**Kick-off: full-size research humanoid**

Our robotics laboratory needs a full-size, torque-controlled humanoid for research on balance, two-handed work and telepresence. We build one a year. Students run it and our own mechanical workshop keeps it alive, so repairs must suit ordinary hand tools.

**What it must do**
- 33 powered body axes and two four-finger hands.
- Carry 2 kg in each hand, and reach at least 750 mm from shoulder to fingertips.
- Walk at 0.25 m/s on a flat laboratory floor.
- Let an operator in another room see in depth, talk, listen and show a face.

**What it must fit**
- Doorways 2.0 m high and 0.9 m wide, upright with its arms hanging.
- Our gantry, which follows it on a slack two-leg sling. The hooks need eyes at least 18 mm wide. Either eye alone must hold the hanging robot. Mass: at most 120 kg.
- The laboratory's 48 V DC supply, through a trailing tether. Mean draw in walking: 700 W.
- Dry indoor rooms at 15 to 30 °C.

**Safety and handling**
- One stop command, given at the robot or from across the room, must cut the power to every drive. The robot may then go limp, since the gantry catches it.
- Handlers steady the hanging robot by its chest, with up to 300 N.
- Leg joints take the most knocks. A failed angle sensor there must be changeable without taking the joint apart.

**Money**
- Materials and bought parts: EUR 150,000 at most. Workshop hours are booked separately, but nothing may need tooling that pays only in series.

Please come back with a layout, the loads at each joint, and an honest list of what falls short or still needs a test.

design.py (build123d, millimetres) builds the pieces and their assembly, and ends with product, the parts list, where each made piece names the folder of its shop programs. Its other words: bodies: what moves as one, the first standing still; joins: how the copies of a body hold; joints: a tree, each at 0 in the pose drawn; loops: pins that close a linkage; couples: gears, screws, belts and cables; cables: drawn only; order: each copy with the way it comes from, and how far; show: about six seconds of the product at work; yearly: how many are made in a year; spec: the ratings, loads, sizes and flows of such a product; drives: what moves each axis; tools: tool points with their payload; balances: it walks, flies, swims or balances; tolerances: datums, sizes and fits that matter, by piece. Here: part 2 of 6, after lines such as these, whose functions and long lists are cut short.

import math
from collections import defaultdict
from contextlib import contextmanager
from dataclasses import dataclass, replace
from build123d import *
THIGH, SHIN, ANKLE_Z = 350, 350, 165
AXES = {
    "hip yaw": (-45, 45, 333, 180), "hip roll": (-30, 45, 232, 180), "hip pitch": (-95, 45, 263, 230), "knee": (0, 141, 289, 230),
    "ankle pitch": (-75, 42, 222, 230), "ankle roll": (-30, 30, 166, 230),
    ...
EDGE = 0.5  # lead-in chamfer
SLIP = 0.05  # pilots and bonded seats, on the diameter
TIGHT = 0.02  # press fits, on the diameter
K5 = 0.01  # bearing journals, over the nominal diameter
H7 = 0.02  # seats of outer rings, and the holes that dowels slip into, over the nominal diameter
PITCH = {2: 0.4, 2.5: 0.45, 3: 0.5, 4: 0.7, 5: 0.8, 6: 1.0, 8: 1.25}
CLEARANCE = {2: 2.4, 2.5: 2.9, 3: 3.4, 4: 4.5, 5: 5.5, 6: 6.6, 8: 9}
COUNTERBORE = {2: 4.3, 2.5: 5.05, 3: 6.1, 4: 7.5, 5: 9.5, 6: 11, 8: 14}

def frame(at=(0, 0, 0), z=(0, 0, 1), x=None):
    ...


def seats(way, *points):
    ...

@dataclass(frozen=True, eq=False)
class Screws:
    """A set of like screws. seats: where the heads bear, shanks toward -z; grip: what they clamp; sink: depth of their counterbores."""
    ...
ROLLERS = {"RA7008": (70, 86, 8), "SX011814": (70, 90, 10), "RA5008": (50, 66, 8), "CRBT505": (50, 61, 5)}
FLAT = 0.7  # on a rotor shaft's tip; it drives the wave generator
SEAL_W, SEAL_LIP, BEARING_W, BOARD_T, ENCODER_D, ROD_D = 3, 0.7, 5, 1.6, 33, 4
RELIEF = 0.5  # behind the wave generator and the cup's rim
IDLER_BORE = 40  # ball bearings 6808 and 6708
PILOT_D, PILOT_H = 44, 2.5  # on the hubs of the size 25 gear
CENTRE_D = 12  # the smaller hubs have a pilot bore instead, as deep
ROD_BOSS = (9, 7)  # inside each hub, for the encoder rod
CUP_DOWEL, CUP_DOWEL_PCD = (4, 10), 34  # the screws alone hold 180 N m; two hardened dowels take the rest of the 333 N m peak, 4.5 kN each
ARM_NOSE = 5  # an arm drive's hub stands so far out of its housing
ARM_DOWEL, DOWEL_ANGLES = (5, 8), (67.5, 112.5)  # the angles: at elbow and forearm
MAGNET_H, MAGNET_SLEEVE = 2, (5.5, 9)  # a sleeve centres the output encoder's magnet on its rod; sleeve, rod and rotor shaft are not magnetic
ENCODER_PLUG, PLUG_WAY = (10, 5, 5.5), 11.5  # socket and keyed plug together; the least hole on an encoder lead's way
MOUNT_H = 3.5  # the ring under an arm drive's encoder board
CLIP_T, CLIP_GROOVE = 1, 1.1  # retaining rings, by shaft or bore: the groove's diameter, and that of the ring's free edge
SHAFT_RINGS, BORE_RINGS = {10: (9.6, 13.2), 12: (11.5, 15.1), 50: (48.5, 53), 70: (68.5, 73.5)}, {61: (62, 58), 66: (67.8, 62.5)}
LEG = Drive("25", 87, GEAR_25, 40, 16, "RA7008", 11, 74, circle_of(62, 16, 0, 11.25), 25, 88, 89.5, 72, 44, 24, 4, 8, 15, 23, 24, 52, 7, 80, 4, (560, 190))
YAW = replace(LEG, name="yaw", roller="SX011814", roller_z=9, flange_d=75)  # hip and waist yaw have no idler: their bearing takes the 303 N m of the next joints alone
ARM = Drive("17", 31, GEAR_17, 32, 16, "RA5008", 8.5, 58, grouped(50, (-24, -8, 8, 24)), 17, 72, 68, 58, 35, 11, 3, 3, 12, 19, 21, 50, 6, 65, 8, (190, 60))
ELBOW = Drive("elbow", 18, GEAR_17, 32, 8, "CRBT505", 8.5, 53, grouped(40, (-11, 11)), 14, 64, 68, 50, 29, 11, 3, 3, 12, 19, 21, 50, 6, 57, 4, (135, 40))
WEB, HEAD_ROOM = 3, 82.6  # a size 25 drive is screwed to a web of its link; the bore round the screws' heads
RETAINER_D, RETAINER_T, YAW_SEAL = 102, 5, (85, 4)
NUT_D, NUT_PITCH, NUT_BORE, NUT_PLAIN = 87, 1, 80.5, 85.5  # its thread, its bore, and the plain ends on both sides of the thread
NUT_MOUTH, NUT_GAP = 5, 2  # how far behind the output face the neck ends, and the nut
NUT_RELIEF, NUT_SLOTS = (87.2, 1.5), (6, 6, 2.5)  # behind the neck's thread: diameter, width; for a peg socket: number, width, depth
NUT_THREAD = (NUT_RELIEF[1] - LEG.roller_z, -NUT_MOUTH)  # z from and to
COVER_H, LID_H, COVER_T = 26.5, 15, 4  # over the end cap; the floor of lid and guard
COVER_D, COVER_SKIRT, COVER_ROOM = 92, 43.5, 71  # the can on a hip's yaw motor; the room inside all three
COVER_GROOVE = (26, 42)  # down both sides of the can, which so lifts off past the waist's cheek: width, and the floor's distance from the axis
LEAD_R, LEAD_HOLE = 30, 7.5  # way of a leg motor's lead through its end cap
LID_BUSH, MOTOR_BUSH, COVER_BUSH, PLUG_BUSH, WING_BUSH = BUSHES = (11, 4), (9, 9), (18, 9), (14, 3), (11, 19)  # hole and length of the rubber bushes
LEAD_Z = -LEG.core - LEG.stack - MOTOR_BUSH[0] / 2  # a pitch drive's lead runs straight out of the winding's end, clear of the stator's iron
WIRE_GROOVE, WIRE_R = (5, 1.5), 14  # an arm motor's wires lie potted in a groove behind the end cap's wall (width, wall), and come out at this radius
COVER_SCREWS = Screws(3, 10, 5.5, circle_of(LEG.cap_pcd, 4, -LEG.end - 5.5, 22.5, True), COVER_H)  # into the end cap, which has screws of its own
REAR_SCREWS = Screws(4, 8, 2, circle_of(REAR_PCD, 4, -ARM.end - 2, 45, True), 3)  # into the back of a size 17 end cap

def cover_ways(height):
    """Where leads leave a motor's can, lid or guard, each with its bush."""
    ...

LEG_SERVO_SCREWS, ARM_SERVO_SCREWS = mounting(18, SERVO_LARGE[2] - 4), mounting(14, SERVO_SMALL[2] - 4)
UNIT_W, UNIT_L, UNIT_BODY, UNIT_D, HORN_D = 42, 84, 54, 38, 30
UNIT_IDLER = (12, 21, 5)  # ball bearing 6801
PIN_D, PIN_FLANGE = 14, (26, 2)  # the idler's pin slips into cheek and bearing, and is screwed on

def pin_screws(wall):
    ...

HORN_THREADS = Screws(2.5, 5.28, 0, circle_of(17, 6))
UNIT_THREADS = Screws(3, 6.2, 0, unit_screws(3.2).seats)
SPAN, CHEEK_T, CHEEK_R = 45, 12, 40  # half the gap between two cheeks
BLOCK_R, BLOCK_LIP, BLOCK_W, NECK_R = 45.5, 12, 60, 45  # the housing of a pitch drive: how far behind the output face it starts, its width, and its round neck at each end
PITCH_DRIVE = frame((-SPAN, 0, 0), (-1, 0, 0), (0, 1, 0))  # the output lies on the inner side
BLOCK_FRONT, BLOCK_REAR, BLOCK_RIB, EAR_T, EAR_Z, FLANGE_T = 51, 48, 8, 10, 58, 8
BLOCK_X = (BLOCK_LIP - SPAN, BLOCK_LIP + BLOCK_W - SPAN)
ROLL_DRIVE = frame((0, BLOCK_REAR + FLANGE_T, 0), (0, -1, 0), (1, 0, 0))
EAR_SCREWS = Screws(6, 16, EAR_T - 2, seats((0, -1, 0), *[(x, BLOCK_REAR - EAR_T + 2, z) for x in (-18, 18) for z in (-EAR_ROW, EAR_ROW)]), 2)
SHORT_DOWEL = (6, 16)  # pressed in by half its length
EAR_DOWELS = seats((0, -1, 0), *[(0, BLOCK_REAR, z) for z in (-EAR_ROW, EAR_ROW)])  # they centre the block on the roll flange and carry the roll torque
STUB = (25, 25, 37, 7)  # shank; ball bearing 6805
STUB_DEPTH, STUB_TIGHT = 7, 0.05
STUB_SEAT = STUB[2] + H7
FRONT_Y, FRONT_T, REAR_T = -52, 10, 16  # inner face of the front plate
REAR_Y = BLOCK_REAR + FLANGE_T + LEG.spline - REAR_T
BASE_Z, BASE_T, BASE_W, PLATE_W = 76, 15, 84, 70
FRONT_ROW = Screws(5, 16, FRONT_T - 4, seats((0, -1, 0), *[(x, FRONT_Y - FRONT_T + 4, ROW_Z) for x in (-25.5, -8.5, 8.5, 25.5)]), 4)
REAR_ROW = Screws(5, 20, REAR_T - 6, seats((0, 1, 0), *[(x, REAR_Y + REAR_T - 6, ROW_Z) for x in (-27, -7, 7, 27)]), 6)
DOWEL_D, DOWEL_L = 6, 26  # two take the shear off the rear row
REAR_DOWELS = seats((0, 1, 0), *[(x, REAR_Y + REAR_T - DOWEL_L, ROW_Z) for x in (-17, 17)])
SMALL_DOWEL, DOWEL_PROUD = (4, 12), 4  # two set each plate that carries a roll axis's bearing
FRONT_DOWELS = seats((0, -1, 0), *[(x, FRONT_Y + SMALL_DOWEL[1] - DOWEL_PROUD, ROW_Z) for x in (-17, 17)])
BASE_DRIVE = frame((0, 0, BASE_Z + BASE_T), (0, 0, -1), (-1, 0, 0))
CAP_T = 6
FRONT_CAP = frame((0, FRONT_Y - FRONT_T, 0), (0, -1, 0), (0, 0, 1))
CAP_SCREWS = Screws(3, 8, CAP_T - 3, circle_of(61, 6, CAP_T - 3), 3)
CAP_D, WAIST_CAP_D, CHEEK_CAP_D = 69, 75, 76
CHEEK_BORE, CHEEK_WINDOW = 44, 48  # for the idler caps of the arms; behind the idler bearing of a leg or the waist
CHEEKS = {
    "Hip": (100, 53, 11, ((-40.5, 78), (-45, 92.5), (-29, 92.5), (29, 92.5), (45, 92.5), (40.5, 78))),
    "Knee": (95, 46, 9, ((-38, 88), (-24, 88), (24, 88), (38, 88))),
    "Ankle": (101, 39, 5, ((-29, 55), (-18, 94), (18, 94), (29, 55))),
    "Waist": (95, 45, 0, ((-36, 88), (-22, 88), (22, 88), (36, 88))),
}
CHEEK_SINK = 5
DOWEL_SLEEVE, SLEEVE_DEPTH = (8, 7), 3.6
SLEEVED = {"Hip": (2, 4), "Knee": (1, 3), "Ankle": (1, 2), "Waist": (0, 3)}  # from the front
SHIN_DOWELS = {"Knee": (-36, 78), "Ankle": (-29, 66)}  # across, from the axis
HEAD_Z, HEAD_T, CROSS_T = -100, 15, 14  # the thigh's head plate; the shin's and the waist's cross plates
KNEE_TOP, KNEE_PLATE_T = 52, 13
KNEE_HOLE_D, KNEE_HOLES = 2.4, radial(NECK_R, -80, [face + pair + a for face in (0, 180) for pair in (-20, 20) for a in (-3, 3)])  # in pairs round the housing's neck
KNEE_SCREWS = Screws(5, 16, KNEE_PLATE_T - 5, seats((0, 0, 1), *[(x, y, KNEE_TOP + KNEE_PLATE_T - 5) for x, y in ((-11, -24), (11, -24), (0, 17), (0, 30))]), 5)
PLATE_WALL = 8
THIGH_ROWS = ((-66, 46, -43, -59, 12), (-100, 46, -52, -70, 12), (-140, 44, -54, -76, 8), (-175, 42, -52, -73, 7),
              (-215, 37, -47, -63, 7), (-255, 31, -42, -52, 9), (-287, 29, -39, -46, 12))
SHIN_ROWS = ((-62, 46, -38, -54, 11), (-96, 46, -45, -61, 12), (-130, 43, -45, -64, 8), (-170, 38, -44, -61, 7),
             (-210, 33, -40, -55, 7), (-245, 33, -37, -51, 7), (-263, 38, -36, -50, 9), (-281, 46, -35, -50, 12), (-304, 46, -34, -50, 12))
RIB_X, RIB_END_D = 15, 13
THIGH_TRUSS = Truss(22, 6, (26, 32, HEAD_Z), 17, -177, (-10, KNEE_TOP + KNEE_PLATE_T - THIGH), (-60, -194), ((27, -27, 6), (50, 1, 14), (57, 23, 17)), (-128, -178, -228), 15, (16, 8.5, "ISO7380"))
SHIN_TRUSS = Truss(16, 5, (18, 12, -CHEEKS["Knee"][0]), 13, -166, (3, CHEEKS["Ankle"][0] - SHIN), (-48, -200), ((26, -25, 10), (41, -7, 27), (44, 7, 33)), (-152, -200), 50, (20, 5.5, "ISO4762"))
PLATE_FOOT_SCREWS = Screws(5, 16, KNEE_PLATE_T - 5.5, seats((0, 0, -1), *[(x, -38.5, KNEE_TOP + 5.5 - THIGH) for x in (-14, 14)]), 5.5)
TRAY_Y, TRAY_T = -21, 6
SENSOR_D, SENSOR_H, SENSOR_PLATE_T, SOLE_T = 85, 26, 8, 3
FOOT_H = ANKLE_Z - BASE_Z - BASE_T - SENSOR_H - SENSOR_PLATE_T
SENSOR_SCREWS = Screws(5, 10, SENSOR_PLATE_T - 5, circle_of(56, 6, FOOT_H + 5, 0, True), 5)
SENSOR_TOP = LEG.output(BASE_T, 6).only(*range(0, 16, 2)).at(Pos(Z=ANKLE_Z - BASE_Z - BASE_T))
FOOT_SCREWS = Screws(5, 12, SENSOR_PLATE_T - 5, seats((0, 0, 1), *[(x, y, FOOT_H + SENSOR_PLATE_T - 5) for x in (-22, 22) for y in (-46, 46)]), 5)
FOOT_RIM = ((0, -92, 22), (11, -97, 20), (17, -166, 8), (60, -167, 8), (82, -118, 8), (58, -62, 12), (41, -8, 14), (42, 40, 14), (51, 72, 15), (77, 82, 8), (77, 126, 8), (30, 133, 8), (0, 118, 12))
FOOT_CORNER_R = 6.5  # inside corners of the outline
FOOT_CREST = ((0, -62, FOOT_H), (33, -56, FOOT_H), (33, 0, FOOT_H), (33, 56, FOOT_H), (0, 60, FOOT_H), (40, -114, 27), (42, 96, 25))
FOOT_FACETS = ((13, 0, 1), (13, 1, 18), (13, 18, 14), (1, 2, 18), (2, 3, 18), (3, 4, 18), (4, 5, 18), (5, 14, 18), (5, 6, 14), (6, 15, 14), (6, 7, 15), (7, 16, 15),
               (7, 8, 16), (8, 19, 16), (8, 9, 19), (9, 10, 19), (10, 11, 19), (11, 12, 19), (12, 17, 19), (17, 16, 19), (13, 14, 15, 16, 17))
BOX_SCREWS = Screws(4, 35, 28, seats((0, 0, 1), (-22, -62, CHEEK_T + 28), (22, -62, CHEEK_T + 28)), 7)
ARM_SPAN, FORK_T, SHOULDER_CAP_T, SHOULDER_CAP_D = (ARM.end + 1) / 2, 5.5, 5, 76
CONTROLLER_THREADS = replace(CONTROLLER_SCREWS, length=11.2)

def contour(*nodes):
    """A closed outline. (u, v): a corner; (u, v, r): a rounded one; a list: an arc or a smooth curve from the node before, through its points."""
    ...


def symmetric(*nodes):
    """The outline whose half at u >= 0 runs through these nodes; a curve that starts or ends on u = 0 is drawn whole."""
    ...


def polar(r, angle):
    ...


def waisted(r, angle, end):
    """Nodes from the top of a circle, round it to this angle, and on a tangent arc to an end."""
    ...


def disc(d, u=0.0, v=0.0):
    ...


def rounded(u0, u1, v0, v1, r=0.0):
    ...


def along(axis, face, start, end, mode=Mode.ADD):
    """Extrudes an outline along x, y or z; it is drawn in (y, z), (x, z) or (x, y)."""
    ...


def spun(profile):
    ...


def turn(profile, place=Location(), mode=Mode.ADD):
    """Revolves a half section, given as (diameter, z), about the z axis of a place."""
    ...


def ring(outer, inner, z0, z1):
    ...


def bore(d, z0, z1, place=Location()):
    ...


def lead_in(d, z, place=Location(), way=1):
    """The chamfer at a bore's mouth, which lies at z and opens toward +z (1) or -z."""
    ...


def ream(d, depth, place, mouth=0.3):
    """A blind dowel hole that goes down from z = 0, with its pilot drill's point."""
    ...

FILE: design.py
def drill(*sets):
    """Clearance holes, with their counterbores or countersinks."""
    tools = []
    for s in sets:
        hole, head = CLEARANCE[s.m], COUNTERBORE[s.m]
        if s.norm == "ISO10642":
            top = [(hole, (hole - 2.24 * s.m) / 2), (2.24 * s.m + 5, 2.5), (0, 2.5)]
        else:
            top = [(hole, 0), (head, 0), (head, s.sink + 0.5), (0, s.sink + 0.5)] if s.sink else [(hole, 0.01), (0, 0.01)]
        tool = spun([(0, -s.grip - 0.2), (hole, -s.grip - 0.2), *top])
        tools += [seat * tool for seat in s.seats]
    add(tools, mode=Mode.SUBTRACT)


def tap(*sets, through=0.0):
    """Tapped holes: blind, with the tap drill's point, or through so much metal."""
    tools = []
    for s in sets:
        core, floor = round((s.m - PITCH[s.m]) * 20 + 0.01) / 20, s.tapped + 1.6 * PITCH[s.m]
        foot = [(s.m, -s.grip - through), (0, -s.grip - through)] if through else [(s.m, -s.tapped), (core, -s.tapped), (core, -floor), (0, -floor - 0.3 * core)]
        tool = spun([(0, 0.3 - s.grip), (s.m, 0.3 - s.grip), *foot])
        tools += [seat * tool for seat in s.seats]
    add(tools, mode=Mode.SUBTRACT)


def rim(part, axis, end):
    """The outer edges of a piece's last (-1) or first (0) flat face along an axis."""
    return [edge for face in part.faces().filter_by(axis).group_by(axis)[end] for edge in face.outer_wire().edges()]


def between(rows, at):
    """The row at a first value, on a curve through the rows that never overshoots them."""
    rates = [[(v - u) / (b[0] - a[0]) for u, v in zip(a, b)] for a, b in zip(rows, rows[1:])]
    slopes = [rates[0], *([2 * p * q / (p + q) if p * q > 0 else 0 for p, q in zip(a, b)] for a, b in zip(rates, rates[1:])), rates[-1]]
    k = next((k for k in range(len(rates)) if (at - rows[k][0]) * (at - rows[k + 1][0]) <= 1e-9), len(rates) - 1)
    h = rows[k + 1][0] - rows[k][0]
    t = (at - rows[k][0]) / h
    return [(1 + 2 * t) * (1 - t) ** 2 * a + t * (1 - t) ** 2 * h * p + t * t * (3 - 2 * t) * b + t * t * (t - 1) * h * q for a, b, p, q in zip(rows[k], rows[k + 1], slopes[k], slopes[k + 1])]


def evenly(rows, count):
    return [between(rows, rows[0][0] + (rows[-1][0] - rows[0][0]) * k / (count - 1)) for k in range(count)]


def oval(plane, a, b, n=2.0, u=0.0, v=0.0):
    """A section with half axes a and b; n: 2 is an ellipse, 6 nearly a rectangle."""
    turns = [math.pi * k / 16 for k in range(32)]
    radii = [(abs(math.cos(t)) ** n + abs(math.sin(t)) ** n) ** (-1 / n) for t in turns]
    points = [Vector(u + a * r * math.cos(t), v + b * r * math.sin(t)) for t, r in zip(turns, radii)]
    return plane * Face(Wire([Edge.make_spline(points, periodic=True, parameters=list(range(33)))]))


def rod(points, tangents, diameter, count=15):
    """Round sections along a smooth path; diameter(mm from the start)."""
    path = Edge.make_spline([Vector(*p) for p in points], [Vector(*t).normalized() for t in tangents])
    steps = [k / (count - 1) for k in range(count)]
    return [Face(Wire.make_circle(diameter(t * path.length) / 2, Plane(path @ t, (0, 0, -1), path % t))) for t in steps]


def ribbon(rows, thickness, count):
    """Sections of a strip of even thickness, with square edges. Each row: a number along it, then the points of one edge, of its middle and of the other edge."""
    sections = []
    for row in evenly(rows, count):
        a, b, c = (Vector(*row[k:k + 3]) for k in (1, 4, 7))
        outside = Edge.make_three_point_arc(a, b, c)
        back = [p + (outside.arc_center - p).normalized() * thickness for p in (c, b, a)]
        sections.append(Face(Wire([outside, Edge.make_line(c, back[0]), Edge.make_three_point_arc(*back), Edge.make_line(back[2], a)])))
    return sections


def mirrored(part, plane=Plane.YZ):
    with BuildPart() as other:
        add(part.mirror(plane))
    return other.part


# ================================================================ joint drives
def motor_room(d):
    """A housing's inside, from the circular spline's seat on: seats of seal, bearing and stator."""
    face, seal, lip = -d.gear_l - RELIEF, -d.gear_l - RELIEF - SEAL_W, d.seal_d - 2
    return [(d.gear.cup_d + 2, -d.gear_l), (d.gear.cup_d + 2, face), (d.seal_d + 0.6, face), (d.seal_d, face - 0.3), (d.seal_d, seal), (lip, seal),
            (lip, BEARING_W - d.front), (d.bearing_seat, BEARING_W - d.front), (d.bearing_seat, 0.3 - d.front), (d.bearing_seat + 0.6, -d.front), (d.winding_d, -d.front),
            (d.winding_d, -d.core), (d.stator_d, -d.core), (d.stator_d, EDGE - d.case), (d.stator_d + 2 * EDGE, -d.case)]


def winding_room(d):
    """The milled trough round the front bearing, which the winding's end lies in."""
    return ring(d.winding_d, d.bearing_d + 5, -d.core, d.winding + 0.7 - d.core)


def housing_profile(d):
    """A size 25 housing ends in a rim round the circular spline; the others run on and hold the output bearing too."""
    outer, top, seat = d.case_d - SLIP, 4 - d.gear_l if d.large else -ARM_NOSE, d.roller_seat
    if d.large:
        mouth = [(d.gear.d + 0.6, top), (d.gear.d, top - 0.3)]
    elif d is ELBOW:
        mouth = [(seat + 0.6, top), (seat, top - 0.3), (seat, -d.spline), (d.gear.d, -d.spline - EDGE)]
    else:
        shoulder = max(seat - 5, d.gear.d + 1)
        mouth = [(seat + 0.6, top), (seat, top - 0.3), (seat, -d.roller_end), (shoulder, -d.roller_end), (shoulder, (shoulder - d.gear.d) / 2 - d.spline), (d.gear.d, -d.spline)]
    return [*mouth, (d.gear.d, -d.gear_l), *motor_room(d), (outer - 2 * EDGE, -d.case), (outer, EDGE - d.case), (outer, top - EDGE), (outer - 2 * EDGE, top)]


def housing_grooves(d):
    """For the retaining rings of an arm drive's outer bearing ring: bore, groove diameter, z from and to. The elbow's bore has no room for a shoulder, and takes two."""
    size = ROLLERS[d.roller][1]
    return [(size, BORE_RINGS[size][0], z, z + CLIP_GROOVE) for z in (-d.roller_z, -d.roller_end - CLIP_GROOVE)[:0 if d.large else 1 + (d is ELBOW)]]


def housing_seam(d):
    return [(d.case_d - SLIP, d.case_d - 0.8, -d.gear_l - 2 - CLIP_GROOVE, -d.gear_l - 2)] * (d is ELBOW)


def hub_grooves(d):
    size = ROLLERS[d.roller][0]
    return [] if d is YAW else [(size, SHAFT_RINGS[size][0], -d.roller_end - CLIP_GROOVE, -d.roller_end)]


def shaft_grooves(d):
    return [(tip_d(d), SHAFT_RINGS[tip_d(d)][0], -d.wave, CLIP_GROOVE - d.wave)]


def groove(grooves):
    for size, floor, z0, z1 in grooves:
        turn(ring(floor, 2 * size - floor, z0, z1), mode=Mode.SUBTRACT)


def make_retaining_ring(groove_d, edge_d):
    # Without its lugs
    with BuildPart() as part:
        turn(ring(groove_d, edge_d, 0, CLIP_T))
        along("z", rounded(0, groove_d, -1.5, 1.5), 0, CLIP_T, Mode.SUBTRACT)
    return part.part


def make_motor_housing(d):
    with BuildPart() as part:
        turn(housing_profile(d))
        groove(housing_grooves(d) + housing_seam(d))
        turn(winding_room(d), mode=Mode.SUBTRACT)
        tap(d.gear_screws(WEB * d.large), d.cap_screws)
    return part.part


def end_cap_profile(d):
    """Its boss holds the rear bearing and covers the rotor's end. A size 25 cap has a hollow stub for the idler bearing, the others a seat for it."""
    outer, spigot, boss, face, seat, lip = d.case_d - SLIP, d.stator_d - SLIP, d.rotor_d + 1, 0.3 - d.rear, -d.rear - BEARING_W - 0.2, d.bearing_d - 2.5
    if d.large:
        tip = -d.end - 1 - d.idler_w
        back = [(lip, -d.ledge), (ENCODER_D + 1, -d.ledge), (ENCODER_D + 1, tip), (IDLER_BORE - 1, tip), (IDLER_BORE + K5, tip + EDGE), (IDLER_BORE + K5, -d.end - 1), (IDLER_BORE + 3, -d.end - 1), (IDLER_BORE + 3, -d.end)]
    else:
        floor, shoulder = MOUNT_H - d.ledge, d.idler_w - d.end
        back = [(lip, floor), (ENCODER_D + SLIP, floor), (ENCODER_D + SLIP, shoulder + EDGE), (d.idler_d - 3, shoulder + EDGE), (d.idler_d - 3, shoulder), (d.idler_seat, shoulder), (d.idler_seat, 0.3 - d.end), (d.idler_d + 0.6, -d.end)]
    return [(d.bearing_seat + 0.6, face), (d.bearing_seat, -d.rear), (d.bearing_seat, seat), (lip, seat), *back, (outer - 0.6, -d.end), (outer, 0.3 - d.end), (outer, -d.case),
            (spigot, -d.case), (spigot, -d.back - 0.3), (spigot - 0.6, -d.back), (boss, -d.back), (boss, face - EDGE), (boss - 2 * EDGE, face)]


def lead_hole(d):
    """Where the motor's leads pass the end cap, behind the winding, and the hole's diameter."""
    return (Pos(0, LEAD_R), LEAD_HOLE) if d.large else (Pos(0, d.rotor_d / 2 + 4), WIRE_GROOVE[0] - 0.5)


def make_end_cap(d):
    (hole, hole_d), (wide, wall) = lead_hole(d), WIRE_GROOVE
    with BuildPart() as part:
        turn(end_cap_profile(d))
        drill(d.cap_screws)
        tap(d.encoder_screws)
        bore(hole_d, -d.end - 0.5, 0.5 - d.back, hole)
        if d.large:
            tap(COVER_SCREWS, through=d.end - d.case + 0.1)
        else:
            along("z", rounded(-wide / 2, wide / 2, WIRE_R - wide / 2, hole.position.Y + wide / 2, wide / 2 - 0.3), -d.end, -d.back - wall, Mode.SUBTRACT)
            tap(d.pins(d.case_d + 10, (90, 270) if d is ARM else (0, 90, 180)))
            for seat in d.dowels:
                ream(ARM_DOWEL[0] + H7, ARM_DOWEL[1] / 2 + 0.2, seat * Pos(Z=ARM_DOWEL[1] / 2))
        if d is ARM:
            tap(REAR_SCREWS, through=d.end - d.back + 0.1)
    return part.part


def encoder_mount_profile(d):
    return [(d.bearing_d - 2.5, -d.ledge), (ENCODER_D, -d.ledge), (ENCODER_D, MOUNT_H - 0.3 - d.ledge), (ENCODER_D - 0.6, MOUNT_H - d.ledge), (d.bearing_d - 2.5, MOUNT_H - d.ledge)]


def make_encoder_mount(d):
    """Carries an arm drive's encoder board; the motor's wires pass its notch, walled off from the shaft."""
    with BuildPart() as part:
        turn(encoder_mount_profile(d))
        along("z", rounded(-3.5, 3.5, WIRE_R - 3, 24, 3.2), -d.ledge, MOUNT_H - d.ledge, Mode.SUBTRACT)
        drill(d.encoder_screws)
    return part.part


def shaft_profile(d):
    """Hollow for the encoder rod. The wave generator slips on over a flat, is bonded, and lies between a shoulder and a circlip; the rotor and the ring magnet are bonded."""
    hollow, seat = (7, 24 - SLIP) if d.large else (6.5, 18 - SLIP)
    tip, journal, collar = tip_d(d), d.shaft_d + K5, d.shaft_d + 2.5
    top, step, stop, tail = CLIP_GROOVE + 1.9 - d.wave, -d.gear_l, -d.core - d.stack, 1.5 - d.ledge
    return [(hollow, top), (tip - 0.6, top), (tip - H7, top - EDGE), (tip - H7, step), (journal - 0.5, step), (journal, step - EDGE), (journal, -d.front), (collar, -d.front),
            (collar, -d.core), (seat - 1, -d.core), (seat, -d.core - EDGE), (seat, stop), (seat + 3, stop), (seat + 3, stop - 1), (collar, stop - 1), (collar, -d.rear),
            (journal, -d.rear), (journal, tail + 3), (journal - 1, tail + 2.5), (tip - SLIP, tail + 2.5), (tip - SLIP, tail + 0.3), (tip - 0.6, tail), (hollow, tail)]


def make_rotor_shaft(d):
    with BuildPart() as part:
        turn(shaft_profile(d))
        groove(shaft_grooves(d))
        along("z", rounded(tip_d(d) / 2 - FLAT, 20, -10, 10), -d.gear_l, 0, Mode.SUBTRACT)
    return part.part


def make_turned(profile, *screws):
    with BuildPart() as part:
        turn(profile)
        if screws:
            drill(*screws)
    return part.part


def make_circular_spline(d):
    g, (pilot, high) = d.gear, d.gear.pilot
    with BuildPart() as part:
        turn([(g.cup_d + 1, high - d.spline), (pilot - 0.6, high - d.spline), (pilot - H7, high - 0.3 - d.spline), (pilot - H7, -d.spline), (g.d - H7, -d.spline),
              (g.d - H7, EDGE - d.gear_l), (g.d - 1, -d.gear_l), (g.cup_d + 0.1, -d.gear_l), (g.cup_d + 0.1, -d.spline)])
        drill(d.gear_screws())
    return part.part


def make_flexspline(d):
    # Drawn round and without teeth, and with the friction shim as part of its boss
    cup, (boss, thick, hole), top = d.gear.cup_d, d.gear.boss, -d.hub_t
    floor = top - thick
    with BuildPart() as part:
        turn([(hole, top), (boss, top), (boss, floor + 0.5), (cup - 2, floor + 0.5), (cup, floor - 0.5), (cup, -d.gear_l), (cup - 1.2, -d.gear_l), (cup - 1.2, floor - 1), (cup - 3, floor), (hole, floor)])
        drill(d.cup_screws)
        for seat in d.cup_dowels:
            bore(CUP_DOWEL[0] + H7, -1, thick, seat)
    return part.part


def output_hub_profile(d):
    """A flange, and a skirt that reaches round the gear's cup into the bearing. A yaw hub has its collar behind the bearing, the others in front."""
    top, end, journal, inner = -d.roller_z, -d.roller_end, d.journal, -d.hub_t - ROD_BOSS[1]
    pilot = [(0, PILOT_H), (PILOT_D - 1, PILOT_H), (PILOT_D - SLIP, PILOT_H - EDGE), (PILOT_D - SLIP, 0)] if d.large else [(0, 0)]
    if d is YAW:
        skirt = [(journal - 1, 0), (journal, -EDGE), (journal, end), (d.flange_d, end), (d.flange_d, end - 3)]
    else:
        collar = [(d.flange_d, top + EDGE), (journal + 4, top + EDGE), (journal + 4, top)] if d is ARM else [(d.flange_d, top)]
        tip = end - CLIP_GROOVE - 1.9
        skirt = [(d.flange_d - 1, 0), (d.flange_d, -EDGE), *collar, (journal, top), (journal, tip + EDGE), (journal - 1, tip)]
    return [*pilot, *skirt, (d.gear.room, skirt[-1][1]), (d.gear.room, inner), (0, inner)]


def make_output_hub(d):
    """Its spigot centres the gear's cup and holds the encoder rod."""
    (boss, thick, hole), seat, inner = d.gear.boss, -d.hub_t, -d.hub_t - ROD_BOSS[1]
    recess = [(boss + 1, seat), (boss + 1, -d.flange_t)] * (d.flange_t > d.hub_t)
    with BuildPart() as part:
        turn(output_hub_profile(d))
        groove(hub_grooves(d))
        turn([(ROD_BOSS[0], inner), (ROD_BOSS[0], seat - thick + 0.3), (hole - H7, seat - thick + 0.3), (hole - H7, seat), *recess, (d.gear.room, -d.flange_t), (d.gear.room, inner)], mode=Mode.SUBTRACT)
        ream(ROD_D, -inner - rod_top(d), frame((0, 0, inner), (0, 0, -1)))
        if not d.large:
            bore(CENTRE_D, -PILOT_H, 1)
        tap(d.cup_screws, through=d.hub_t + PILOT_H + 0.1)
        for dowel in d.cup_dowels:
            bore(CUP_DOWEL[0], 0, thick + d.hub_t + PILOT_H, dowel)
        tap(output_threads(d), through=0 if d is ARM else d.flange_t + 0.1)
    return part.part


def bearing_spacer_profile():
    """In a pitch drive, between the circular spline and the bearing's outer ring."""
    return ring(LEG.roller_seat - 0.12, HEAD_ROOM, -LEG.spline, -LEG.roller_end)


def ring_nut_profile():
    """Its nose is smaller than the bearing's seat, so that it tightens on the outer ring alone."""
    (start, end), nose, top, cone = NUT_THREAD, -LEG.roller_z, -NUT_GAP, (NUT_D - NUT_PLAIN) / 2
    return [(NUT_BORE, nose), (NUT_PLAIN, nose), (NUT_PLAIN, start - cone), (NUT_D, start), (NUT_D, end - cone), (NUT_PLAIN, end),
            (NUT_PLAIN, top - 0.3), (NUT_PLAIN - 0.6, top), (NUT_BORE + 0.6, top), (NUT_BORE, top - 0.3)]


def make_ring_nut():
    count, width, depth = NUT_SLOTS
    with BuildPart() as part:
        turn(ring_nut_profile())
        for k in range(count):
            along("z", Rot(Z=360 * k / count) * rounded(0, NUT_D, -width / 2, width / 2), -NUT_GAP - depth, 0, Mode.SUBTRACT)
    return part.part


def nut_neck(place, root):
    """From a housing's face, so far behind the output face, to the mouth that the bearing goes in by."""
    neck = 2 * NECK_R
    turn([(0, -root), (neck, -root), (neck, -NUT_MOUTH - EDGE), (neck - 2 * EDGE, -NUT_MOUTH), (0, -NUT_MOUTH)], place)


def nut_seat_profile():
    """The neck's thread, its relief, and the lead-in of the bearing's seat."""
    (start, end), relief, top = NUT_THREAD, NUT_RELIEF[0], -LEG.roller_z
    return [(0, end), (NUT_D + 0.4, end), (NUT_D, end - 0.2), (NUT_D, start), (relief, start), (relief, top), (LEG.roller_seat + 2 * EDGE, top), (LEG.roller_seat, top - EDGE), (0, top - EDGE)]


def yaw_spacer_profile():
    inner, outer = YAW.journal + SLIP, YAW.flange_d
    return [(inner, 0), (outer - 1, 0), (outer, -1), (outer, -YAW.roller_z), (inner, -YAW.roller_z)]


def retainer_profile():
    top, seat = RETAINER_T - YAW.roller_z, YAW_SEAL[0]
    return [(seat, top - EDGE), (seat + 2 * EDGE, top), (RETAINER_D, top), (RETAINER_D, -YAW.roller_z), (seat, -YAW.roller_z)]


def output_threads(d):
    return Screws(d.m, d.engaged + 0.2, 0, d.out_seats)


def rod_length(d):
    return 75 if d.large else 55


def rod_top(d):
    return d.ledge - 1.5 - MAGNET_H - rod_length(d)


def tip_d(d):
    return d.shaft_d - (3 if d.large else 2)


def stator_profile(d):
    inner, outer, top, low = d.rotor_d + 1, d.stator_d - SLIP, -d.core, -d.core - d.stack
    return [(inner, top), (inner + 2, top + d.winding), (d.winding_d - 2, top + d.winding), (d.winding_d - 1, top), (outer, top), (outer, low), (outer - 5, low),
            (outer - 6, low - d.lead_end), (inner + 2, low - d.lead_end), (inner + 2, low - 1), (inner, low)]


def rotor_profile(d):
    return ring(d.rotor_d, 24 if d is LEG else 18, -d.core - d.stack, -d.core)


def make_wave_generator(d):
    """The elliptical cam with its thin ball bearing, drawn round; its bore has a flat."""
    with BuildPart() as part:
        turn(ring(d.gear.cup_d - 1.3, tip_d(d), -d.gear_l, -d.wave))
        along("z", rounded(tip_d(d) / 2 - FLAT + SLIP, tip_d(d), -4, 4), -d.gear_l, -d.wave)
    return part.part


def lip_seal(shaft, seat, top, width):
    return [(seat + TIGHT, top), (seat + TIGHT, top - width), (shaft + 2, top - width), (shaft, top - 1), (shaft + 2, top), (shaft + 3.5, top - 2), (seat - 2, top - 2), (seat - 2, top)]


def seal_profile(d):
    return lip_seal(d.shaft_d + K5, d.seal_d, -d.gear_l - RELIEF, SEAL_W)


def yaw_seal_profile():
    """Its open side faces the grease."""
    return [(d, RETAINER_T - YAW.roller_z - YAW_SEAL[1] - z) for d, z in lip_seal(YAW.flange_d, YAW_SEAL[0], 0, YAW_SEAL[1])]


def ring_magnet_profile(d):
    return ring(tip_d(d) + 5, tip_d(d), 1.5 - d.ledge, 4 - d.ledge)


def magnet_sleeve_profile():
    return ring(MAGNET_SLEEVE[0], ROD_D + SLIP, 0, MAGNET_SLEEVE[1])


def make_encoder(d):
    """Round board with the chips of both encoders, its socket and the lead's plug."""
    w, t, _ = ENCODER_PLUG
    with BuildPart() as part:
        along("z", disc(ENCODER_D), -d.ledge - BOARD_T, -d.ledge)
        along("z", rounded(-2.5, 2.5, -2.5, 2.5), -d.ledge, 1 - d.ledge)
        along("z", rounded(-2, 2, -8.5, -4.5), -d.ledge, 1 - d.ledge)
        along("z", rounded(-w / 2, w / 2, -t / 2, t / 2), 2 - d.plug, -d.ledge - BOARD_T)
        along("z", rounded(EDGE - w / 2, w / 2 - EDGE, EDGE - t / 2, t / 2 - EDGE), -d.plug, 2 - d.plug)
        along("z", rounded(-3.5, 3.5, WIRE_R - 3, 18), -d.ledge - 3, 1 - d.ledge, Mode.SUBTRACT)
        drill(d.encoder_screws)
    return part.part


def bearing_rings(inner, outer, width):
    track, low, high = inner + 0.32 * (outer - inner), 0.3 * width, 0.7 * width
    race = lambda play: [(track + 2 * play, 0), (track + 2 * play, low - play), (track + 1.6 + 2 * play, low - play), (track + 1.6 + 2 * play, high + play), (track + 2 * play, high + play), (track + 2 * play, width)]
    return make_turned([(inner, 0), *race(0), (inner, width)]), make_turned([(outer, 0), *race(0.02), (outer, width)])


def cover_profile(height):
    """A flat lid, or the can whose skirt hides a hip's yaw motor."""
    top, low, gap = -LEG.end, -LEG.end - height, LEG.case_d + 0.6
    if height == COVER_H:
        return [(0, low), (COVER_D - 2, low), (COVER_D, low + 1), (COVER_D, top + COVER_SKIRT), (gap + 1, top + COVER_SKIRT), (gap, top + COVER_SKIRT - EDGE), (gap, top), (COVER_ROOM, top), (COVER_ROOM, low + 3), (0, low + 3)]
    return [(0, low), (LEG.case_d - 2, low), (LEG.case_d - SLIP, low + 1), (LEG.case_d - SLIP, top), (COVER_ROOM + 2, top), (COVER_ROOM + 2, low + COVER_T), (0, low + COVER_T)]


def cover_holes(height):
    """Its four screws, and the ways out for the leads."""
    drill(COVER_SCREWS)
    for (hole, _), way in cover_ways(height):
        bore(hole, -13 if height == COVER_H else -COVER_T - 1, 1, way)


def make_motor_cover(height):
    with BuildPart() as part:
        turn(cover_profile(height))
        if height == COVER_H:
            wide, floor = COVER_GROOVE
            for side in (1, -1):
                along("z", rounded(side * floor, side * COVER_D, -wide / 2, wide / 2), -LEG.end - height - 1, COVER_SKIRT - LEG.end + 1, Mode.SUBTRACT)
        cover_holes(height)
    return part.part


def make_ankle_guard():
    """Square on top and round below; it covers the ankle's roll motor."""
    half, low, gap = LEG.case_d / 2 + 2.5, -LEG.end - LID_H, LEG.case_d + 0.6
    with BuildPart() as part:
        along("z", symmetric((0, half), [polar(half, 45), (half, 0)], (half, -half, 5)), low, -LEG.gear_l - 18)
        chamfer(rim(part, Axis.Z, 0), 1.5)
        turn([(0, 0), (gap, 0), (gap, -LEG.end), (COVER_ROOM + 2, -LEG.end), (COVER_ROOM + 2, low + COVER_T), (0, low + COVER_T)], mode=Mode.SUBTRACT)
        cover_holes(LID_H)
    return part.part


def bush_profile(hole, length):
    """A flanged rubber bush, bonded in a lead's hole; the flange lies on z = 0."""
    return [(hole - 1.5, -length), (hole - 0.1, -length), (hole - 0.1, 0), (hole + 3, 0), (hole + 3, 1.2), (hole - 1.5, 1.2)]


def make_servo_drive(size, screws):
    """Heat plate, power stage and a board, with its plugs on top."""
    w, l, h = size
    with BuildPart() as part:
        along("z", rounded(-w / 2, w / 2, -l / 2, l / 2, 2), 0, 7)
        along("z", rounded(3 - w / 2, w / 2 - 3, 3 - l / 2, l / 2 - 3), 7, h - 6)
        along("z", rounded(-w / 2, w / 2, -l / 2, l / 2, 2), h - 6, h - 4)
        for v0, v1 in ((1 - l / 2, 8 - l / 2), (l / 2 - 8, l / 2 - 1), (-5, 5)):
            along("z", rounded(6 - w / 2, w / 2 - 6 - (v0 == -5) * w / 3, v0, v1), h - 4, h)
        if screws is CONTROLLER_THREADS:
            tap(screws, through=6)
        else:
            drill(screws)
    return part.part


def make_actuator_case():
    """Finned body, with the seat of an idler bearing in its back."""
    half = UNIT_W / 2
    with BuildPart() as part:
        along("z", rounded(-half, half, -half, half, 2), -UNIT_L + 0.3, UNIT_BODY - UNIT_L)
        for k in range(-4, 5):
            along("z", rounded(-half - 1, 1.5 - half, 4 * k - 0.8, 4 * k + 0.8), 4 - UNIT_L, UNIT_BODY - UNIT_L - 3, Mode.SUBTRACT)
        for k in range(1, 12):
            along("z", rounded(-half - 1, 1.5 - half, -16, 16), 4 * k + 3 - UNIT_L, 4 * k + 4.4 - UNIT_L, Mode.SUBTRACT)
        turn([(0, -UNIT_L), (UNIT_IDLER[1] + H7, -UNIT_L), (UNIT_IDLER[1] + H7, 5.5 - UNIT_L), (18, 5.5 - UNIT_L), (18, 7 - UNIT_L), (0, 7 - UNIT_L)], mode=Mode.SUBTRACT)
        tap(UNIT_THREADS, through=7)
    return part.part


def make_actuator_output():
    with BuildPart() as part:
        turn([(0, 0), (HORN_D, 0), (HORN_D, -10), (0, -10)])
        tap(HORN_THREADS, through=6)
    return part.part


def idler_pin_profile(wall):
    """In a cheek of this thickness, whose inner face is z = 0; it carries an actuator's idler bearing."""
    journal, (flange, high) = UNIT_IDLER[0] - K5, PIN_FLANGE
    return [(0, -5.5), (journal - 1, -5.5), (journal, -5), (journal, -0.5), (PIN_D - 1, -0.5), (PIN_D - H7, 0), (PIN_D - H7, wall), (flange, wall), (flange, wall + high - 0.3), (flange - 0.6, wall + high), (0, wall + high)]


def pin_seat(wall, place):
    bore(PIN_D, -1, wall + 1, place)
    tap(pin_screws(wall).at(place), through=wall + 0.5)

def idler_cap_profile(d, wall, outer, thickness):
    """On the outer face of an arm's fork, z = 0. Its hollow spigot slips into the idler bearing, so that it comes off with its screws, and lets the leads out."""
    shoulder, hole = -wall - 2 * ARM_SPAN + d.end, PLUG_BUSH[0]
    tip = shoulder - d.idler_w
    return [(hole, thickness), (outer - 2, thickness), (outer, thickness - 1), (outer, 0), (CHEEK_BORE - SLIP, 0), (CHEEK_BORE - SLIP, shoulder + 1), (CHEEK_BORE - 2, shoulder),
            (IDLER_BORE - K5, shoulder), (IDLER_BORE - K5, tip + EDGE), (IDLER_BORE - 1, tip), (35, tip), (35, thickness - 2.5), (hole, thickness - 2.5)]


def cheek_cap_profile():
    """It carries no load, and uncovers the encoder's plug."""
    hole, floor, pilot = PLUG_BUSH[0], CAP_T - PLUG_BUSH[1], CHEEK_WINDOW - 0.2
    return [(hole, CAP_T), (CHEEK_CAP_D - 2, CAP_T), (CHEEK_CAP_D, CAP_T - 1), (CHEEK_CAP_D, 0), (pilot, 0), (pilot, -1.5), (pilot - 1, -2), (pilot - 4, -2), (pilot - 4, floor), (hole, floor)]


# ================================================================ legs
def pitch_room():
    """The round necks, and the seats of ring nut, bearing, gear and motor, in a housing that lies along x."""
    turn(ring(2 * NECK_R, 0, -LEG.case, -BLOCK_LIP - BLOCK_W), PITCH_DRIVE)
    nut_neck(PITCH_DRIVE, BLOCK_LIP)
    turn([(0, 0), (LEG.roller_seat, 0), (LEG.roller_seat, -LEG.spline - 1), (LEG.gear.d, -LEG.spline - 1), (LEG.gear.d, -LEG.gear_l), *motor_room(LEG), (0, -LEG.case)], PITCH_DRIVE, Mode.SUBTRACT)
    turn(winding_room(LEG), PITCH_DRIVE, Mode.SUBTRACT)
    turn(nut_seat_profile(), PITCH_DRIVE, Mode.SUBTRACT)
    tap(LEG.gear_screws().at(PITCH_DRIVE), LEG.cap_screws.at(PITCH_DRIVE))


def short_dowel_holes(dowels, pressed):
    """Each seat lies in the joint's face. The dowel is pressed into a through hole behind it, and slips into a blind one in front."""
    d, length = SHORT_DOWEL
    for seat in dowels:
        if pressed:
            bore(d, -length, 0.3, seat)
        else:
            ream(d + H7, length / 2 + 0.3, seat * Rot(X=180))


def make_cross_block():
    """Houses a pitch drive, and turns on the roll drive behind it and on a stub in front."""
    ear, r = BLOCK_REAR - EAR_T, BLOCK_R
    root = math.sqrt(r * r - ear * ear)
    with BuildPart() as part:
        along("x", contour((BLOCK_REAR, -EAR_Z, 2), (BLOCK_REAR, EAR_Z, 2), (ear, EAR_Z, 2), (ear, root, 8.5), [(0, r), polar(r, 139)], (-BLOCK_FRONT, 15),
                           (-BLOCK_FRONT, -15), polar(r, -139), [(0, -r), (ear, -root, 8.5)], (ear, -EAR_Z, 2)), *BLOCK_X)
        along("x", contour((0, r), (-27, r, 12), (-BLOCK_FRONT, 25, 12), (-BLOCK_FRONT, -25, 12), (-27, -r, 12), (0, -r)), -BLOCK_RIB / 2, BLOCK_RIB / 2)
        pitch_room()
        drill(EAR_SCREWS)
        for seat in EAR_DOWELS:
            bore(SHORT_DOWEL[0] + H7, -1, EAR_T + 0.2, seat)
        bore(STUB[0], -STUB_DEPTH - 0.3, 1, frame((0, -BLOCK_FRONT, 0), (0, -1, 0)))
        for way in (1, -1):
            bore(MOTOR_BUSH[0], 30, 50, frame((-SPAN - LEAD_Z, 0, 0), (0, 0, way)))
    return part.part


def output_holes(screws, place=Location()):
    """The screw ring and the pilot of a size 25 output hub."""
    drill(screws.at(place))
    turn([(0, -1), (PILOT_D + 2 * EDGE, -1), (PILOT_D + 2 * EDGE, 0), (PILOT_D, EDGE), (PILOT_D, PILOT_H + 0.5), (0, PILOT_H + 0.5)], place, Mode.SUBTRACT)


def make_roll_flange():
    with BuildPart() as part:
        along("y", symmetric((27, EAR_Z, 5), (37, 20, 20), (37, -20, 20), (27, -EAR_Z, 5)), BLOCK_REAR, BLOCK_REAR + FLANGE_T)
        output_holes(LEG.output(FLANGE_T, 4.2), ROLL_DRIVE)
        tap(EAR_SCREWS, through=FLANGE_T + 1)
        short_dowel_holes(EAR_DOWELS, True)
    return part.part


def gear_seat_profile(d):
    """The seat of a size 25 drive's output bearing, and the web whose bore centres the circular spline."""
    top, web, pilot = -d.roller_z, WEB - d.spline, d.gear.pilot[0]
    return [(d.roller_seat + 2 * EDGE, top), (d.roller_seat, top - EDGE), (d.roller_seat, -d.roller_end), (HEAD_ROOM, -d.roller_end), (HEAD_ROOM, web), (pilot, web), (pilot, -d.spline)]


def gear_seat(d, place):
    seat = gear_seat_profile(d)
    turn([(0, 0), (seat[0][0], 0), *seat[:-1], (seat[-1][0], -d.spline - 0.1), (0, -d.spline - 0.1)], place, Mode.SUBTRACT)
    drill(d.gear_screws(WEB).at(place))


def roll_seat():
    """On the plate that carries a roll drive: the neck for its ring nut, and the seats of bearing and gear."""
    nut_neck(ROLL_DRIVE, LEG.spline - REAR_T)
    turn(nut_seat_profile(), ROLL_DRIVE, Mode.SUBTRACT)
    gear_seat(LEG, ROLL_DRIVE)


def small_dowel_holes(dowels, pressed):
    """Where the dowels are pressed in, or in the plate that slips over them."""
    d, length = SMALL_DOWEL
    for seat in dowels:
        face = seat * Pos(Z=length - DOWEL_PROUD)
        ream(*((d, length - DOWEL_PROUD, face) if pressed else (d + H7, DOWEL_PROUD + 0.3, face * Rot(X=180))))


def stub_seat(cap_screws):
    """The plate slips over the idler bearing, which then lies between the stub's shoulder and the cap."""
    bore(STUB_SEAT, -FRONT_T - 1, 1, FRONT_CAP)
    lead_in(STUB_SEAT, 0, FRONT_CAP)
    lead_in(STUB_SEAT, -FRONT_T, FRONT_CAP, -1)
    tap(cap_screws.at(FRONT_CAP), through=FRONT_T + 1)


def make_yoke_base():
    """Hangs under the hip's yaw drive, and stands on the ankle's force sensor."""
    with BuildPart() as part:
        along("z", symmetric((PLATE_W / 2, FRONT_Y), (BASE_W / 2, FRONT_Y + 8, 4), (BASE_W / 2, REAR_Y - 8, 4), (PLATE_W / 2, REAR_Y)), BASE_Z, BASE_Z + BASE_T)
        output_holes(LEG.output(BASE_T, 6), BASE_DRIVE)
        tap(FRONT_ROW, REAR_ROW)
        small_dowel_holes(FRONT_DOWELS, True)
        for seat in REAR_DOWELS:
            ream(DOWEL_D, DOWEL_L - REAR_T + 1.5, seat * Pos(Z=DOWEL_L - REAR_T))
    return part.part


def make_yoke_front():
    half, top = PLATE_W / 2, BASE_Z + BASE_T
    with BuildPart() as part:
        along("y", Rot(Z=180) * symmetric(*waisted(half, -8, (half + 0.5, -top, 2))), FRONT_Y - FRONT_T, FRONT_Y)
        chamfer(rim(part, Axis.Y, 0), 0.8)
        stub_seat(CAP_SCREWS)
        drill(FRONT_ROW)
        small_dowel_holes(FRONT_DOWELS, False)
        for x in (-20, 20):
            bore(5.5, -FRONT_T - 1, 1, Pos(x, 0, 37) * FRONT_CAP)
    return part.part


def make_yoke_rear():
    r, top = LEG.case_d / 2 + 2, BASE_Z + BASE_T
    with BuildPart() as part:
        along("y", symmetric((PLATE_W / 2, top, 2), (r, 0), [polar(r, -45), (0, -r)]), REAR_Y, REAR_Y + REAR_T)
        roll_seat()
        drill(REAR_ROW)
        for seat in REAR_DOWELS:
            bore(DOWEL_D + SLIP, 0, DOWEL_L + 1, seat)
    return part.part


def cap_profile(d):
    return [(0, CAP_T), (d - 1.6, CAP_T), (d, CAP_T - 0.8), (d, 0), (33, 0), (33, 2), (0, 2)]


def cheek_screws(kind):
    return Screws(5, 16, CHEEK_T - CHEEK_SINK, seats((0, 0, 1), *[(u, -v, CHEEK_T - CHEEK_SINK) for u, v in CHEEKS[kind][3]]), CHEEK_SINK)


def cheek_frame(side, way=1):
    """A cheek on the +x (1) or -x side of its joint, reaching down (1) or up."""
    return frame((side * SPAN, 0, 0), (side, 0, 0), (0, side * way, 0))


def cheek_holes(kind, which, place=Location(), way=1):
    """The screws of both cheeks in the link's frame; which: their numbers from the front. Those in dowel sleeves are longer."""
    screws = replace(cheek_screws(kind), length=18) if which[0] in SLEEVED[kind] else cheek_screws(kind)
    return [screws.only(*[k if side * way > 0 else -1 - k for k in which]).at(place * cheek_frame(side, way)) for side in (1, -1)]


def sleeve_seats(kind, place=Location(), way=1):
    """For each cheek, where its two dowel sleeves cross its inner face."""
    return [[seat * Pos(Z=-screws.grip) for seat in screws.seats] for screws in cheek_holes(kind, SLEEVED[kind], place, way)]


def sleeve_bores(kind, place=Location(), way=1):
    for seat in sum(sleeve_seats(kind, place, way), []):
        bore(DOWEL_SLEEVE[0], -SLEEVE_DEPTH, 1, seat)


def make_cheek(kind, driven):
    length, half, notch, screws = CHEEKS[kind]
    mouth = min(abs(u) for u, _ in screws) - 7
    end = [(mouth, -length), [(0.55 * mouth, 0.75 * notch - length), (0, notch - length)]] if notch else []
    with BuildPart() as part:
        along("z", symmetric(*waisted(CHEEK_R, -5, (half + 1, -length, 5)), *end), 0, CHEEK_T)
        chamfer(rim(part, Axis.Z, -1), 1.5)
        drill(cheek_screws(kind))
        for u, v in {screws[k] for n in SLEEVED[kind] for k in (n, -1 - n)}:
            bore(DOWEL_SLEEVE[0] + H7, -1, SLEEVE_DEPTH, Pos(u, -v))
        if driven:
            output_holes(LEG.output(CHEEK_T, 4.2))
        else:
            bore(CHEEK_WINDOW, -1, CHEEK_T + 1)
            bore(LEG.idler_seat, -1, LEG.end + 1.1 + LEG.idler_w - 2 * SPAN)
            lead_in(LEG.idler_seat, 0, way=-1)
            tap(CAP_SCREWS.at(Pos(Z=CHEEK_T)), through=CHEEK_T + 1)
        if kind in SHIN_DOWELS:
            u, v = SHIN_DOWELS[kind]
            short_dowel_holes((Pos(u, -v), Pos(-u, -v)), False)
        if kind == "Waist":
            tap(BOX_SCREWS, through=CHEEK_T + 1)
    return part.part


def strut_holes(truss, which, upper=CROSS_T, lower=CROSS_T):
    return [truss.end_screws(upper, lower)[which].at(place) for place in truss.frames()]


def tray_screws(top, thickness):
    return Screws(3, 16, thickness - 4, seats((0, 0, 1), *[(x, TRAY_Y + TRAY_T / 2, top + thickness - 4) for x in (-8, 8)]), 4)


def make_thigh_head():
    with BuildPart() as part:
        along("z", symmetric((SPAN, -37, 2), (SPAN, -20), [(38, 0), (SPAN, 20)], (SPAN, 52, 3), (18, 52), [(10, 48), (0, 46.5)]), HEAD_Z, HEAD_Z + HEAD_T)
        along("z", rounded(-16, 16, -3, 34, 8), HEAD_Z, HEAD_Z + HEAD_T, Mode.SUBTRACT)
        bore(LEG.case_d + 6, 60, 130, Rot(X=-AXES["hip pitch"][1]) * frame(z=(0, 1, 0)))  # room for the roll motor when the leg swings back
        tap(*cheek_holes("Hip", (2,)), *cheek_holes("Hip", (3,)))
        tap(*cheek_holes("Hip", (4,)), through=22)
        sleeve_bores("Hip")
        drill(*strut_holes(THIGH_TRUSS, 0, HEAD_T), tray_screws(HEAD_Z, HEAD_T))
    return part.part


def make_knee_plate():
    with BuildPart() as part:
        along("z", rounded(-34, 34, -47, 38, 2), KNEE_TOP - THIGH, KNEE_TOP + KNEE_PLATE_T - THIGH)
        drill(KNEE_SCREWS.at(Pos(Z=-THIGH)), PLATE_FOOT_SCREWS, *strut_holes(THIGH_TRUSS, 1, lower=KNEE_PLATE_T))
    return part.part


def make_knee_housing():
    r = BLOCK_R
    with BuildPart() as part:
        along("x", symmetric((r - 2, KNEE_TOP), (r, 0), [polar(r, -45), (0, -r)]), *BLOCK_X)
        pitch_room()
        tap(KNEE_SCREWS, KNEE_SCREWS.at(Rot(Z=180)))
        for seat in KNEE_HOLES:
            turn([(0, -3.7), (KNEE_HOLE_D, -3), (KNEE_HOLE_D, 1), (0, 1)], PITCH_DRIVE * seat, Mode.SUBTRACT)
        bore(MOTOR_BUSH[0], 30, 50, frame((-SPAN - LEAD_Z, 0, 0), (0, 0, -1)))
    return part.part


def make_shin_head():
    z = SHIN_TRUSS.top[2]
    with BuildPart() as part:
        along("z", symmetric((SPAN, -31, 2), (SPAN, -16), [(39, 0), (SPAN, 16)], (SPAN, 44, 2), (34, 44, 2), (34, 19, 6.5), (0, 19)), z, z + CROSS_T)
        along("z", rounded(-10, 10, -6, 13, 6.5), z, z + CROSS_T, Mode.SUBTRACT)
        tap(*cheek_holes("Knee", (1,)))
        tap(*cheek_holes("Knee", (2,)), *cheek_holes("Knee", (3,)), through=14)
        sleeve_bores("Knee")
        drill(*strut_holes(SHIN_TRUSS, 0), tray_screws(z, CROSS_T))
    return part.part


def make_shin_foot():
    z = SHIN_TRUSS.foot[1]
    with BuildPart() as part:
        along("z", symmetric((SPAN, -25, 2), (SPAN, 28, 3), (12, 28), [(7, 23), (0, 21)]), z - CROSS_T, z)
        along("z", rounded(-12, 12, -16, 8, 6.5), z - CROSS_T, z, Mode.SUBTRACT)
        tap(*cheek_holes("Ankle", (1, 2), Pos(Z=-SHIN), -1))
        sleeve_bores("Ankle", Pos(Z=-SHIN), -1)
        drill(*strut_holes(SHIN_TRUSS, 1))
    return part.part


def front_plate(rows, truss, notch):
    """A shell 8 thick with flat lands behind its side walls; notch: how low its top edge dips."""
    sections = []
    for z, half, edge, crown, wall in evenly(rows, 17):
        inner, back = half - 6, edge + wall
        sections.append(Plane.XY.offset(z) * contour((-half, edge), [(0, crown), (half, edge)], (half, back), (inner, back), [(0, min(crown + PLATE_WALL + max(wall - 9, 0) * (half < 35), back - 0.5)), (-inner, back)], (-half, back)))
    loft(sections)
    along("y", symmetric((0, notch), [(25, notch + 4), (SPAN - 5, rows[0][0] - 2)], (SPAN, rows[0][0] - 2), (SPAN, -SHIN)), -90, 0, Mode.INTERSECT)
    drill(truss.face_screws)
    y, z = truss.seat
    for side in (1, -1):
        along("y", Pos(side * RIB_X, z) * Rot(Z=90 - side * (90 - truss.eye)) * rounded(-4.3, 9, -4.2, 4.2, 4.1), y - 20, y - 3, Mode.SUBTRACT)
        bore(RIB_END_D + 5, 0, 20, frame((side * RIB_X, y, z), (0, 1, 0)))


def make_thigh_plate():
    with BuildPart() as part:
        front_plate(THIGH_ROWS, THIGH_TRUSS, -80)
        split(bisect_by=Plane.XY.offset(THIGH_TRUSS.foot[1]))
        tap(*cheek_holes("Hip", (0, 1)), through=17)
        tap(PLATE_FOOT_SCREWS)
    return part.part


def shin_dowels():
    (knee_y, down), (ankle_y, up) = SHIN_DOWELS.values()
    return [frame((side * SPAN, y, z), (side, 0, 0)) for side in (1, -1) for y, z in ((knee_y, -down), (ankle_y, up - SHIN))]


def make_shin_plate():
    with BuildPart() as part:
        front_plate(SHIN_ROWS, SHIN_TRUSS, -86)
        along("y", symmetric((0, -274), [(22, -279), (36.5, -288, 3.2)], (36.5, -302), (60, -302), (60, -320)), -90, 0, Mode.SUBTRACT)  # the foot's yoke swings up into it
        tap(*cheek_holes("Knee", (0,)), *cheek_holes("Ankle", (0,), Pos(Z=-SHIN), -1), through=17)
        short_dowel_holes(shin_dowels(), True)
    return part.part


def make_strut(t):
    bow, foot, upper = t.bow * math.sqrt(2), t.foot[0] * math.sqrt(2), t.top[2]
    with BuildPart() as part:
        loft(rod([(0, upper + 1), (bow, t.rib_z), (foot, t.foot[1] - 1)], [(0, -1)] * 3, lambda _: t.d, 25))
        along("z", rounded(-60, 60, t.foot[1], upper), -20, 20, Mode.INTERSECT)
        for side in (1, -1):
            along("z", rounded(-60, 60, t.rib_z - t.d / 2 - 1, t.rib_z + t.d / 2 + 1), side * t.flat, side * t.d, Mode.SUBTRACT)
        drill(t.tie_screw(1))
        tap(*t.end_screws(*strut_plates(t)))
    return part.part


def strut_plates(t):
    return (HEAD_T, KNEE_PLATE_T) if t is THIGH_TRUSS else (CROSS_T, CROSS_T)


def make_rib(t):
    """The one at +x: it rises and swells from its seat in the front plate, at z = 0, to the strut."""
    down = Pos(Z=-t.seat[1])
    tie = t.tie_screw(1).at(down * t.place)
    end = (tie.seats[0] * Pos(Z=-tie.grip)).position
    with BuildPart() as part:
        loft(rod([(RIB_X, t.seat[0]), *t.bulge, tuple(end)], [(0, 1), (-1, 1)], lambda s: between(((0, RIB_END_D), (8, RIB_END_D), (45, t.d), (300, t.d)), s)[1], 21))
        tap(tie, t.face_screws.only(0).at(down))
    return part.part


def tray_servos(t):
    return [frame((0, TRAY_Y + TRAY_T, z), (0, 1, 0), (1, 0, 0)) for z in t.servos]


def make_tray(t):
    # Carries the servo drives behind a front plate
    top, low = t.top[2], t.servos[-1] - 20
    with BuildPart() as part:
        along("y", rounded(-12, 12, low, top, 2), TRAY_Y, TRAY_Y + TRAY_T)
        tap(tray_screws(top, strut_plates(t)[0]))
        tap(*[LEG_SERVO_SCREWS.at(place) for place in tray_servos(t)], through=TRAY_T + 1)
    return part.part


def make_force_sensor():
    low, top = FOOT_H + SENSOR_PLATE_T, ANKLE_Z - BASE_Z - BASE_T
    with BuildPart() as part:
        turn([(0, low), (SENSOR_D, low), (SENSOR_D, low + 11), (SENSOR_D - 3, low + 11), (SENSOR_D - 3, low + 13), (SENSOR_D, low + 13), (SENSOR_D, top),
              (PILOT_D - SLIP, top), (PILOT_D - SLIP, top + PILOT_H), (0, top + PILOT_H)])
        tap(SENSOR_TOP, SENSOR_SCREWS)
    return part.part


def make_sensor_plate():
    with BuildPart() as part:
        along("z", symmetric((28, -58, 4), (45, -30, 6), (45, 30, 6), (28, 58, 4)), FOOT_H, FOOT_H + SENSOR_PLATE_T)
        chamfer(rim(part, Axis.Z, -1), 1.5)
        drill(SENSOR_SCREWS, FOOT_SCREWS)
    return part.part


def foot_outline():
    outline = Face(symmetric(*[(x, y) for x, y, _ in FOOT_RIM]).outer_wire().offset_2d(-1.3, Kind.INTERSECTION))
    hollow = [v for v in outline.vertices() if sum(outline.is_inside(Vector(v) + Vector(*polar(1, a))) for a in range(0, 360, 5)) > 36]
    return outline.fillet_2d(FOOT_CORNER_R, hollow)


def make_foot():
    corners, faces = FOOT_RIM + FOOT_CREST, []
    for side in (1, -1):
        top = [Vector(side * x, y, z) for x, y, z in corners]
        low = [Vector(p.X, p.Y, 0) for p in top[:len(FOOT_RIM)]]
        faces += [[top[k] for k in facet] for facet in FOOT_FACETS] + [[top[k], top[k + 1], low[k + 1], low[k]] for k in range(len(low) - 1)] + [low]
    with BuildPart() as part:
        add(Solid(Shell([Face(Wire.make_polygon(points)) for points in faces])).fix())
        along("z", foot_outline(), SOLE_T, FOOT_H + 1, Mode.INTERSECT)
        along("z", rounded(-28, 28, -52, 52, 10), 0, FOOT_H - 15, Mode.SUBTRACT)
        tap(FOOT_SCREWS)
    return part.part


def make_sole():
    with BuildPart() as part:
        along("z", foot_outline(), 0, SOLE_T)
    return part.part
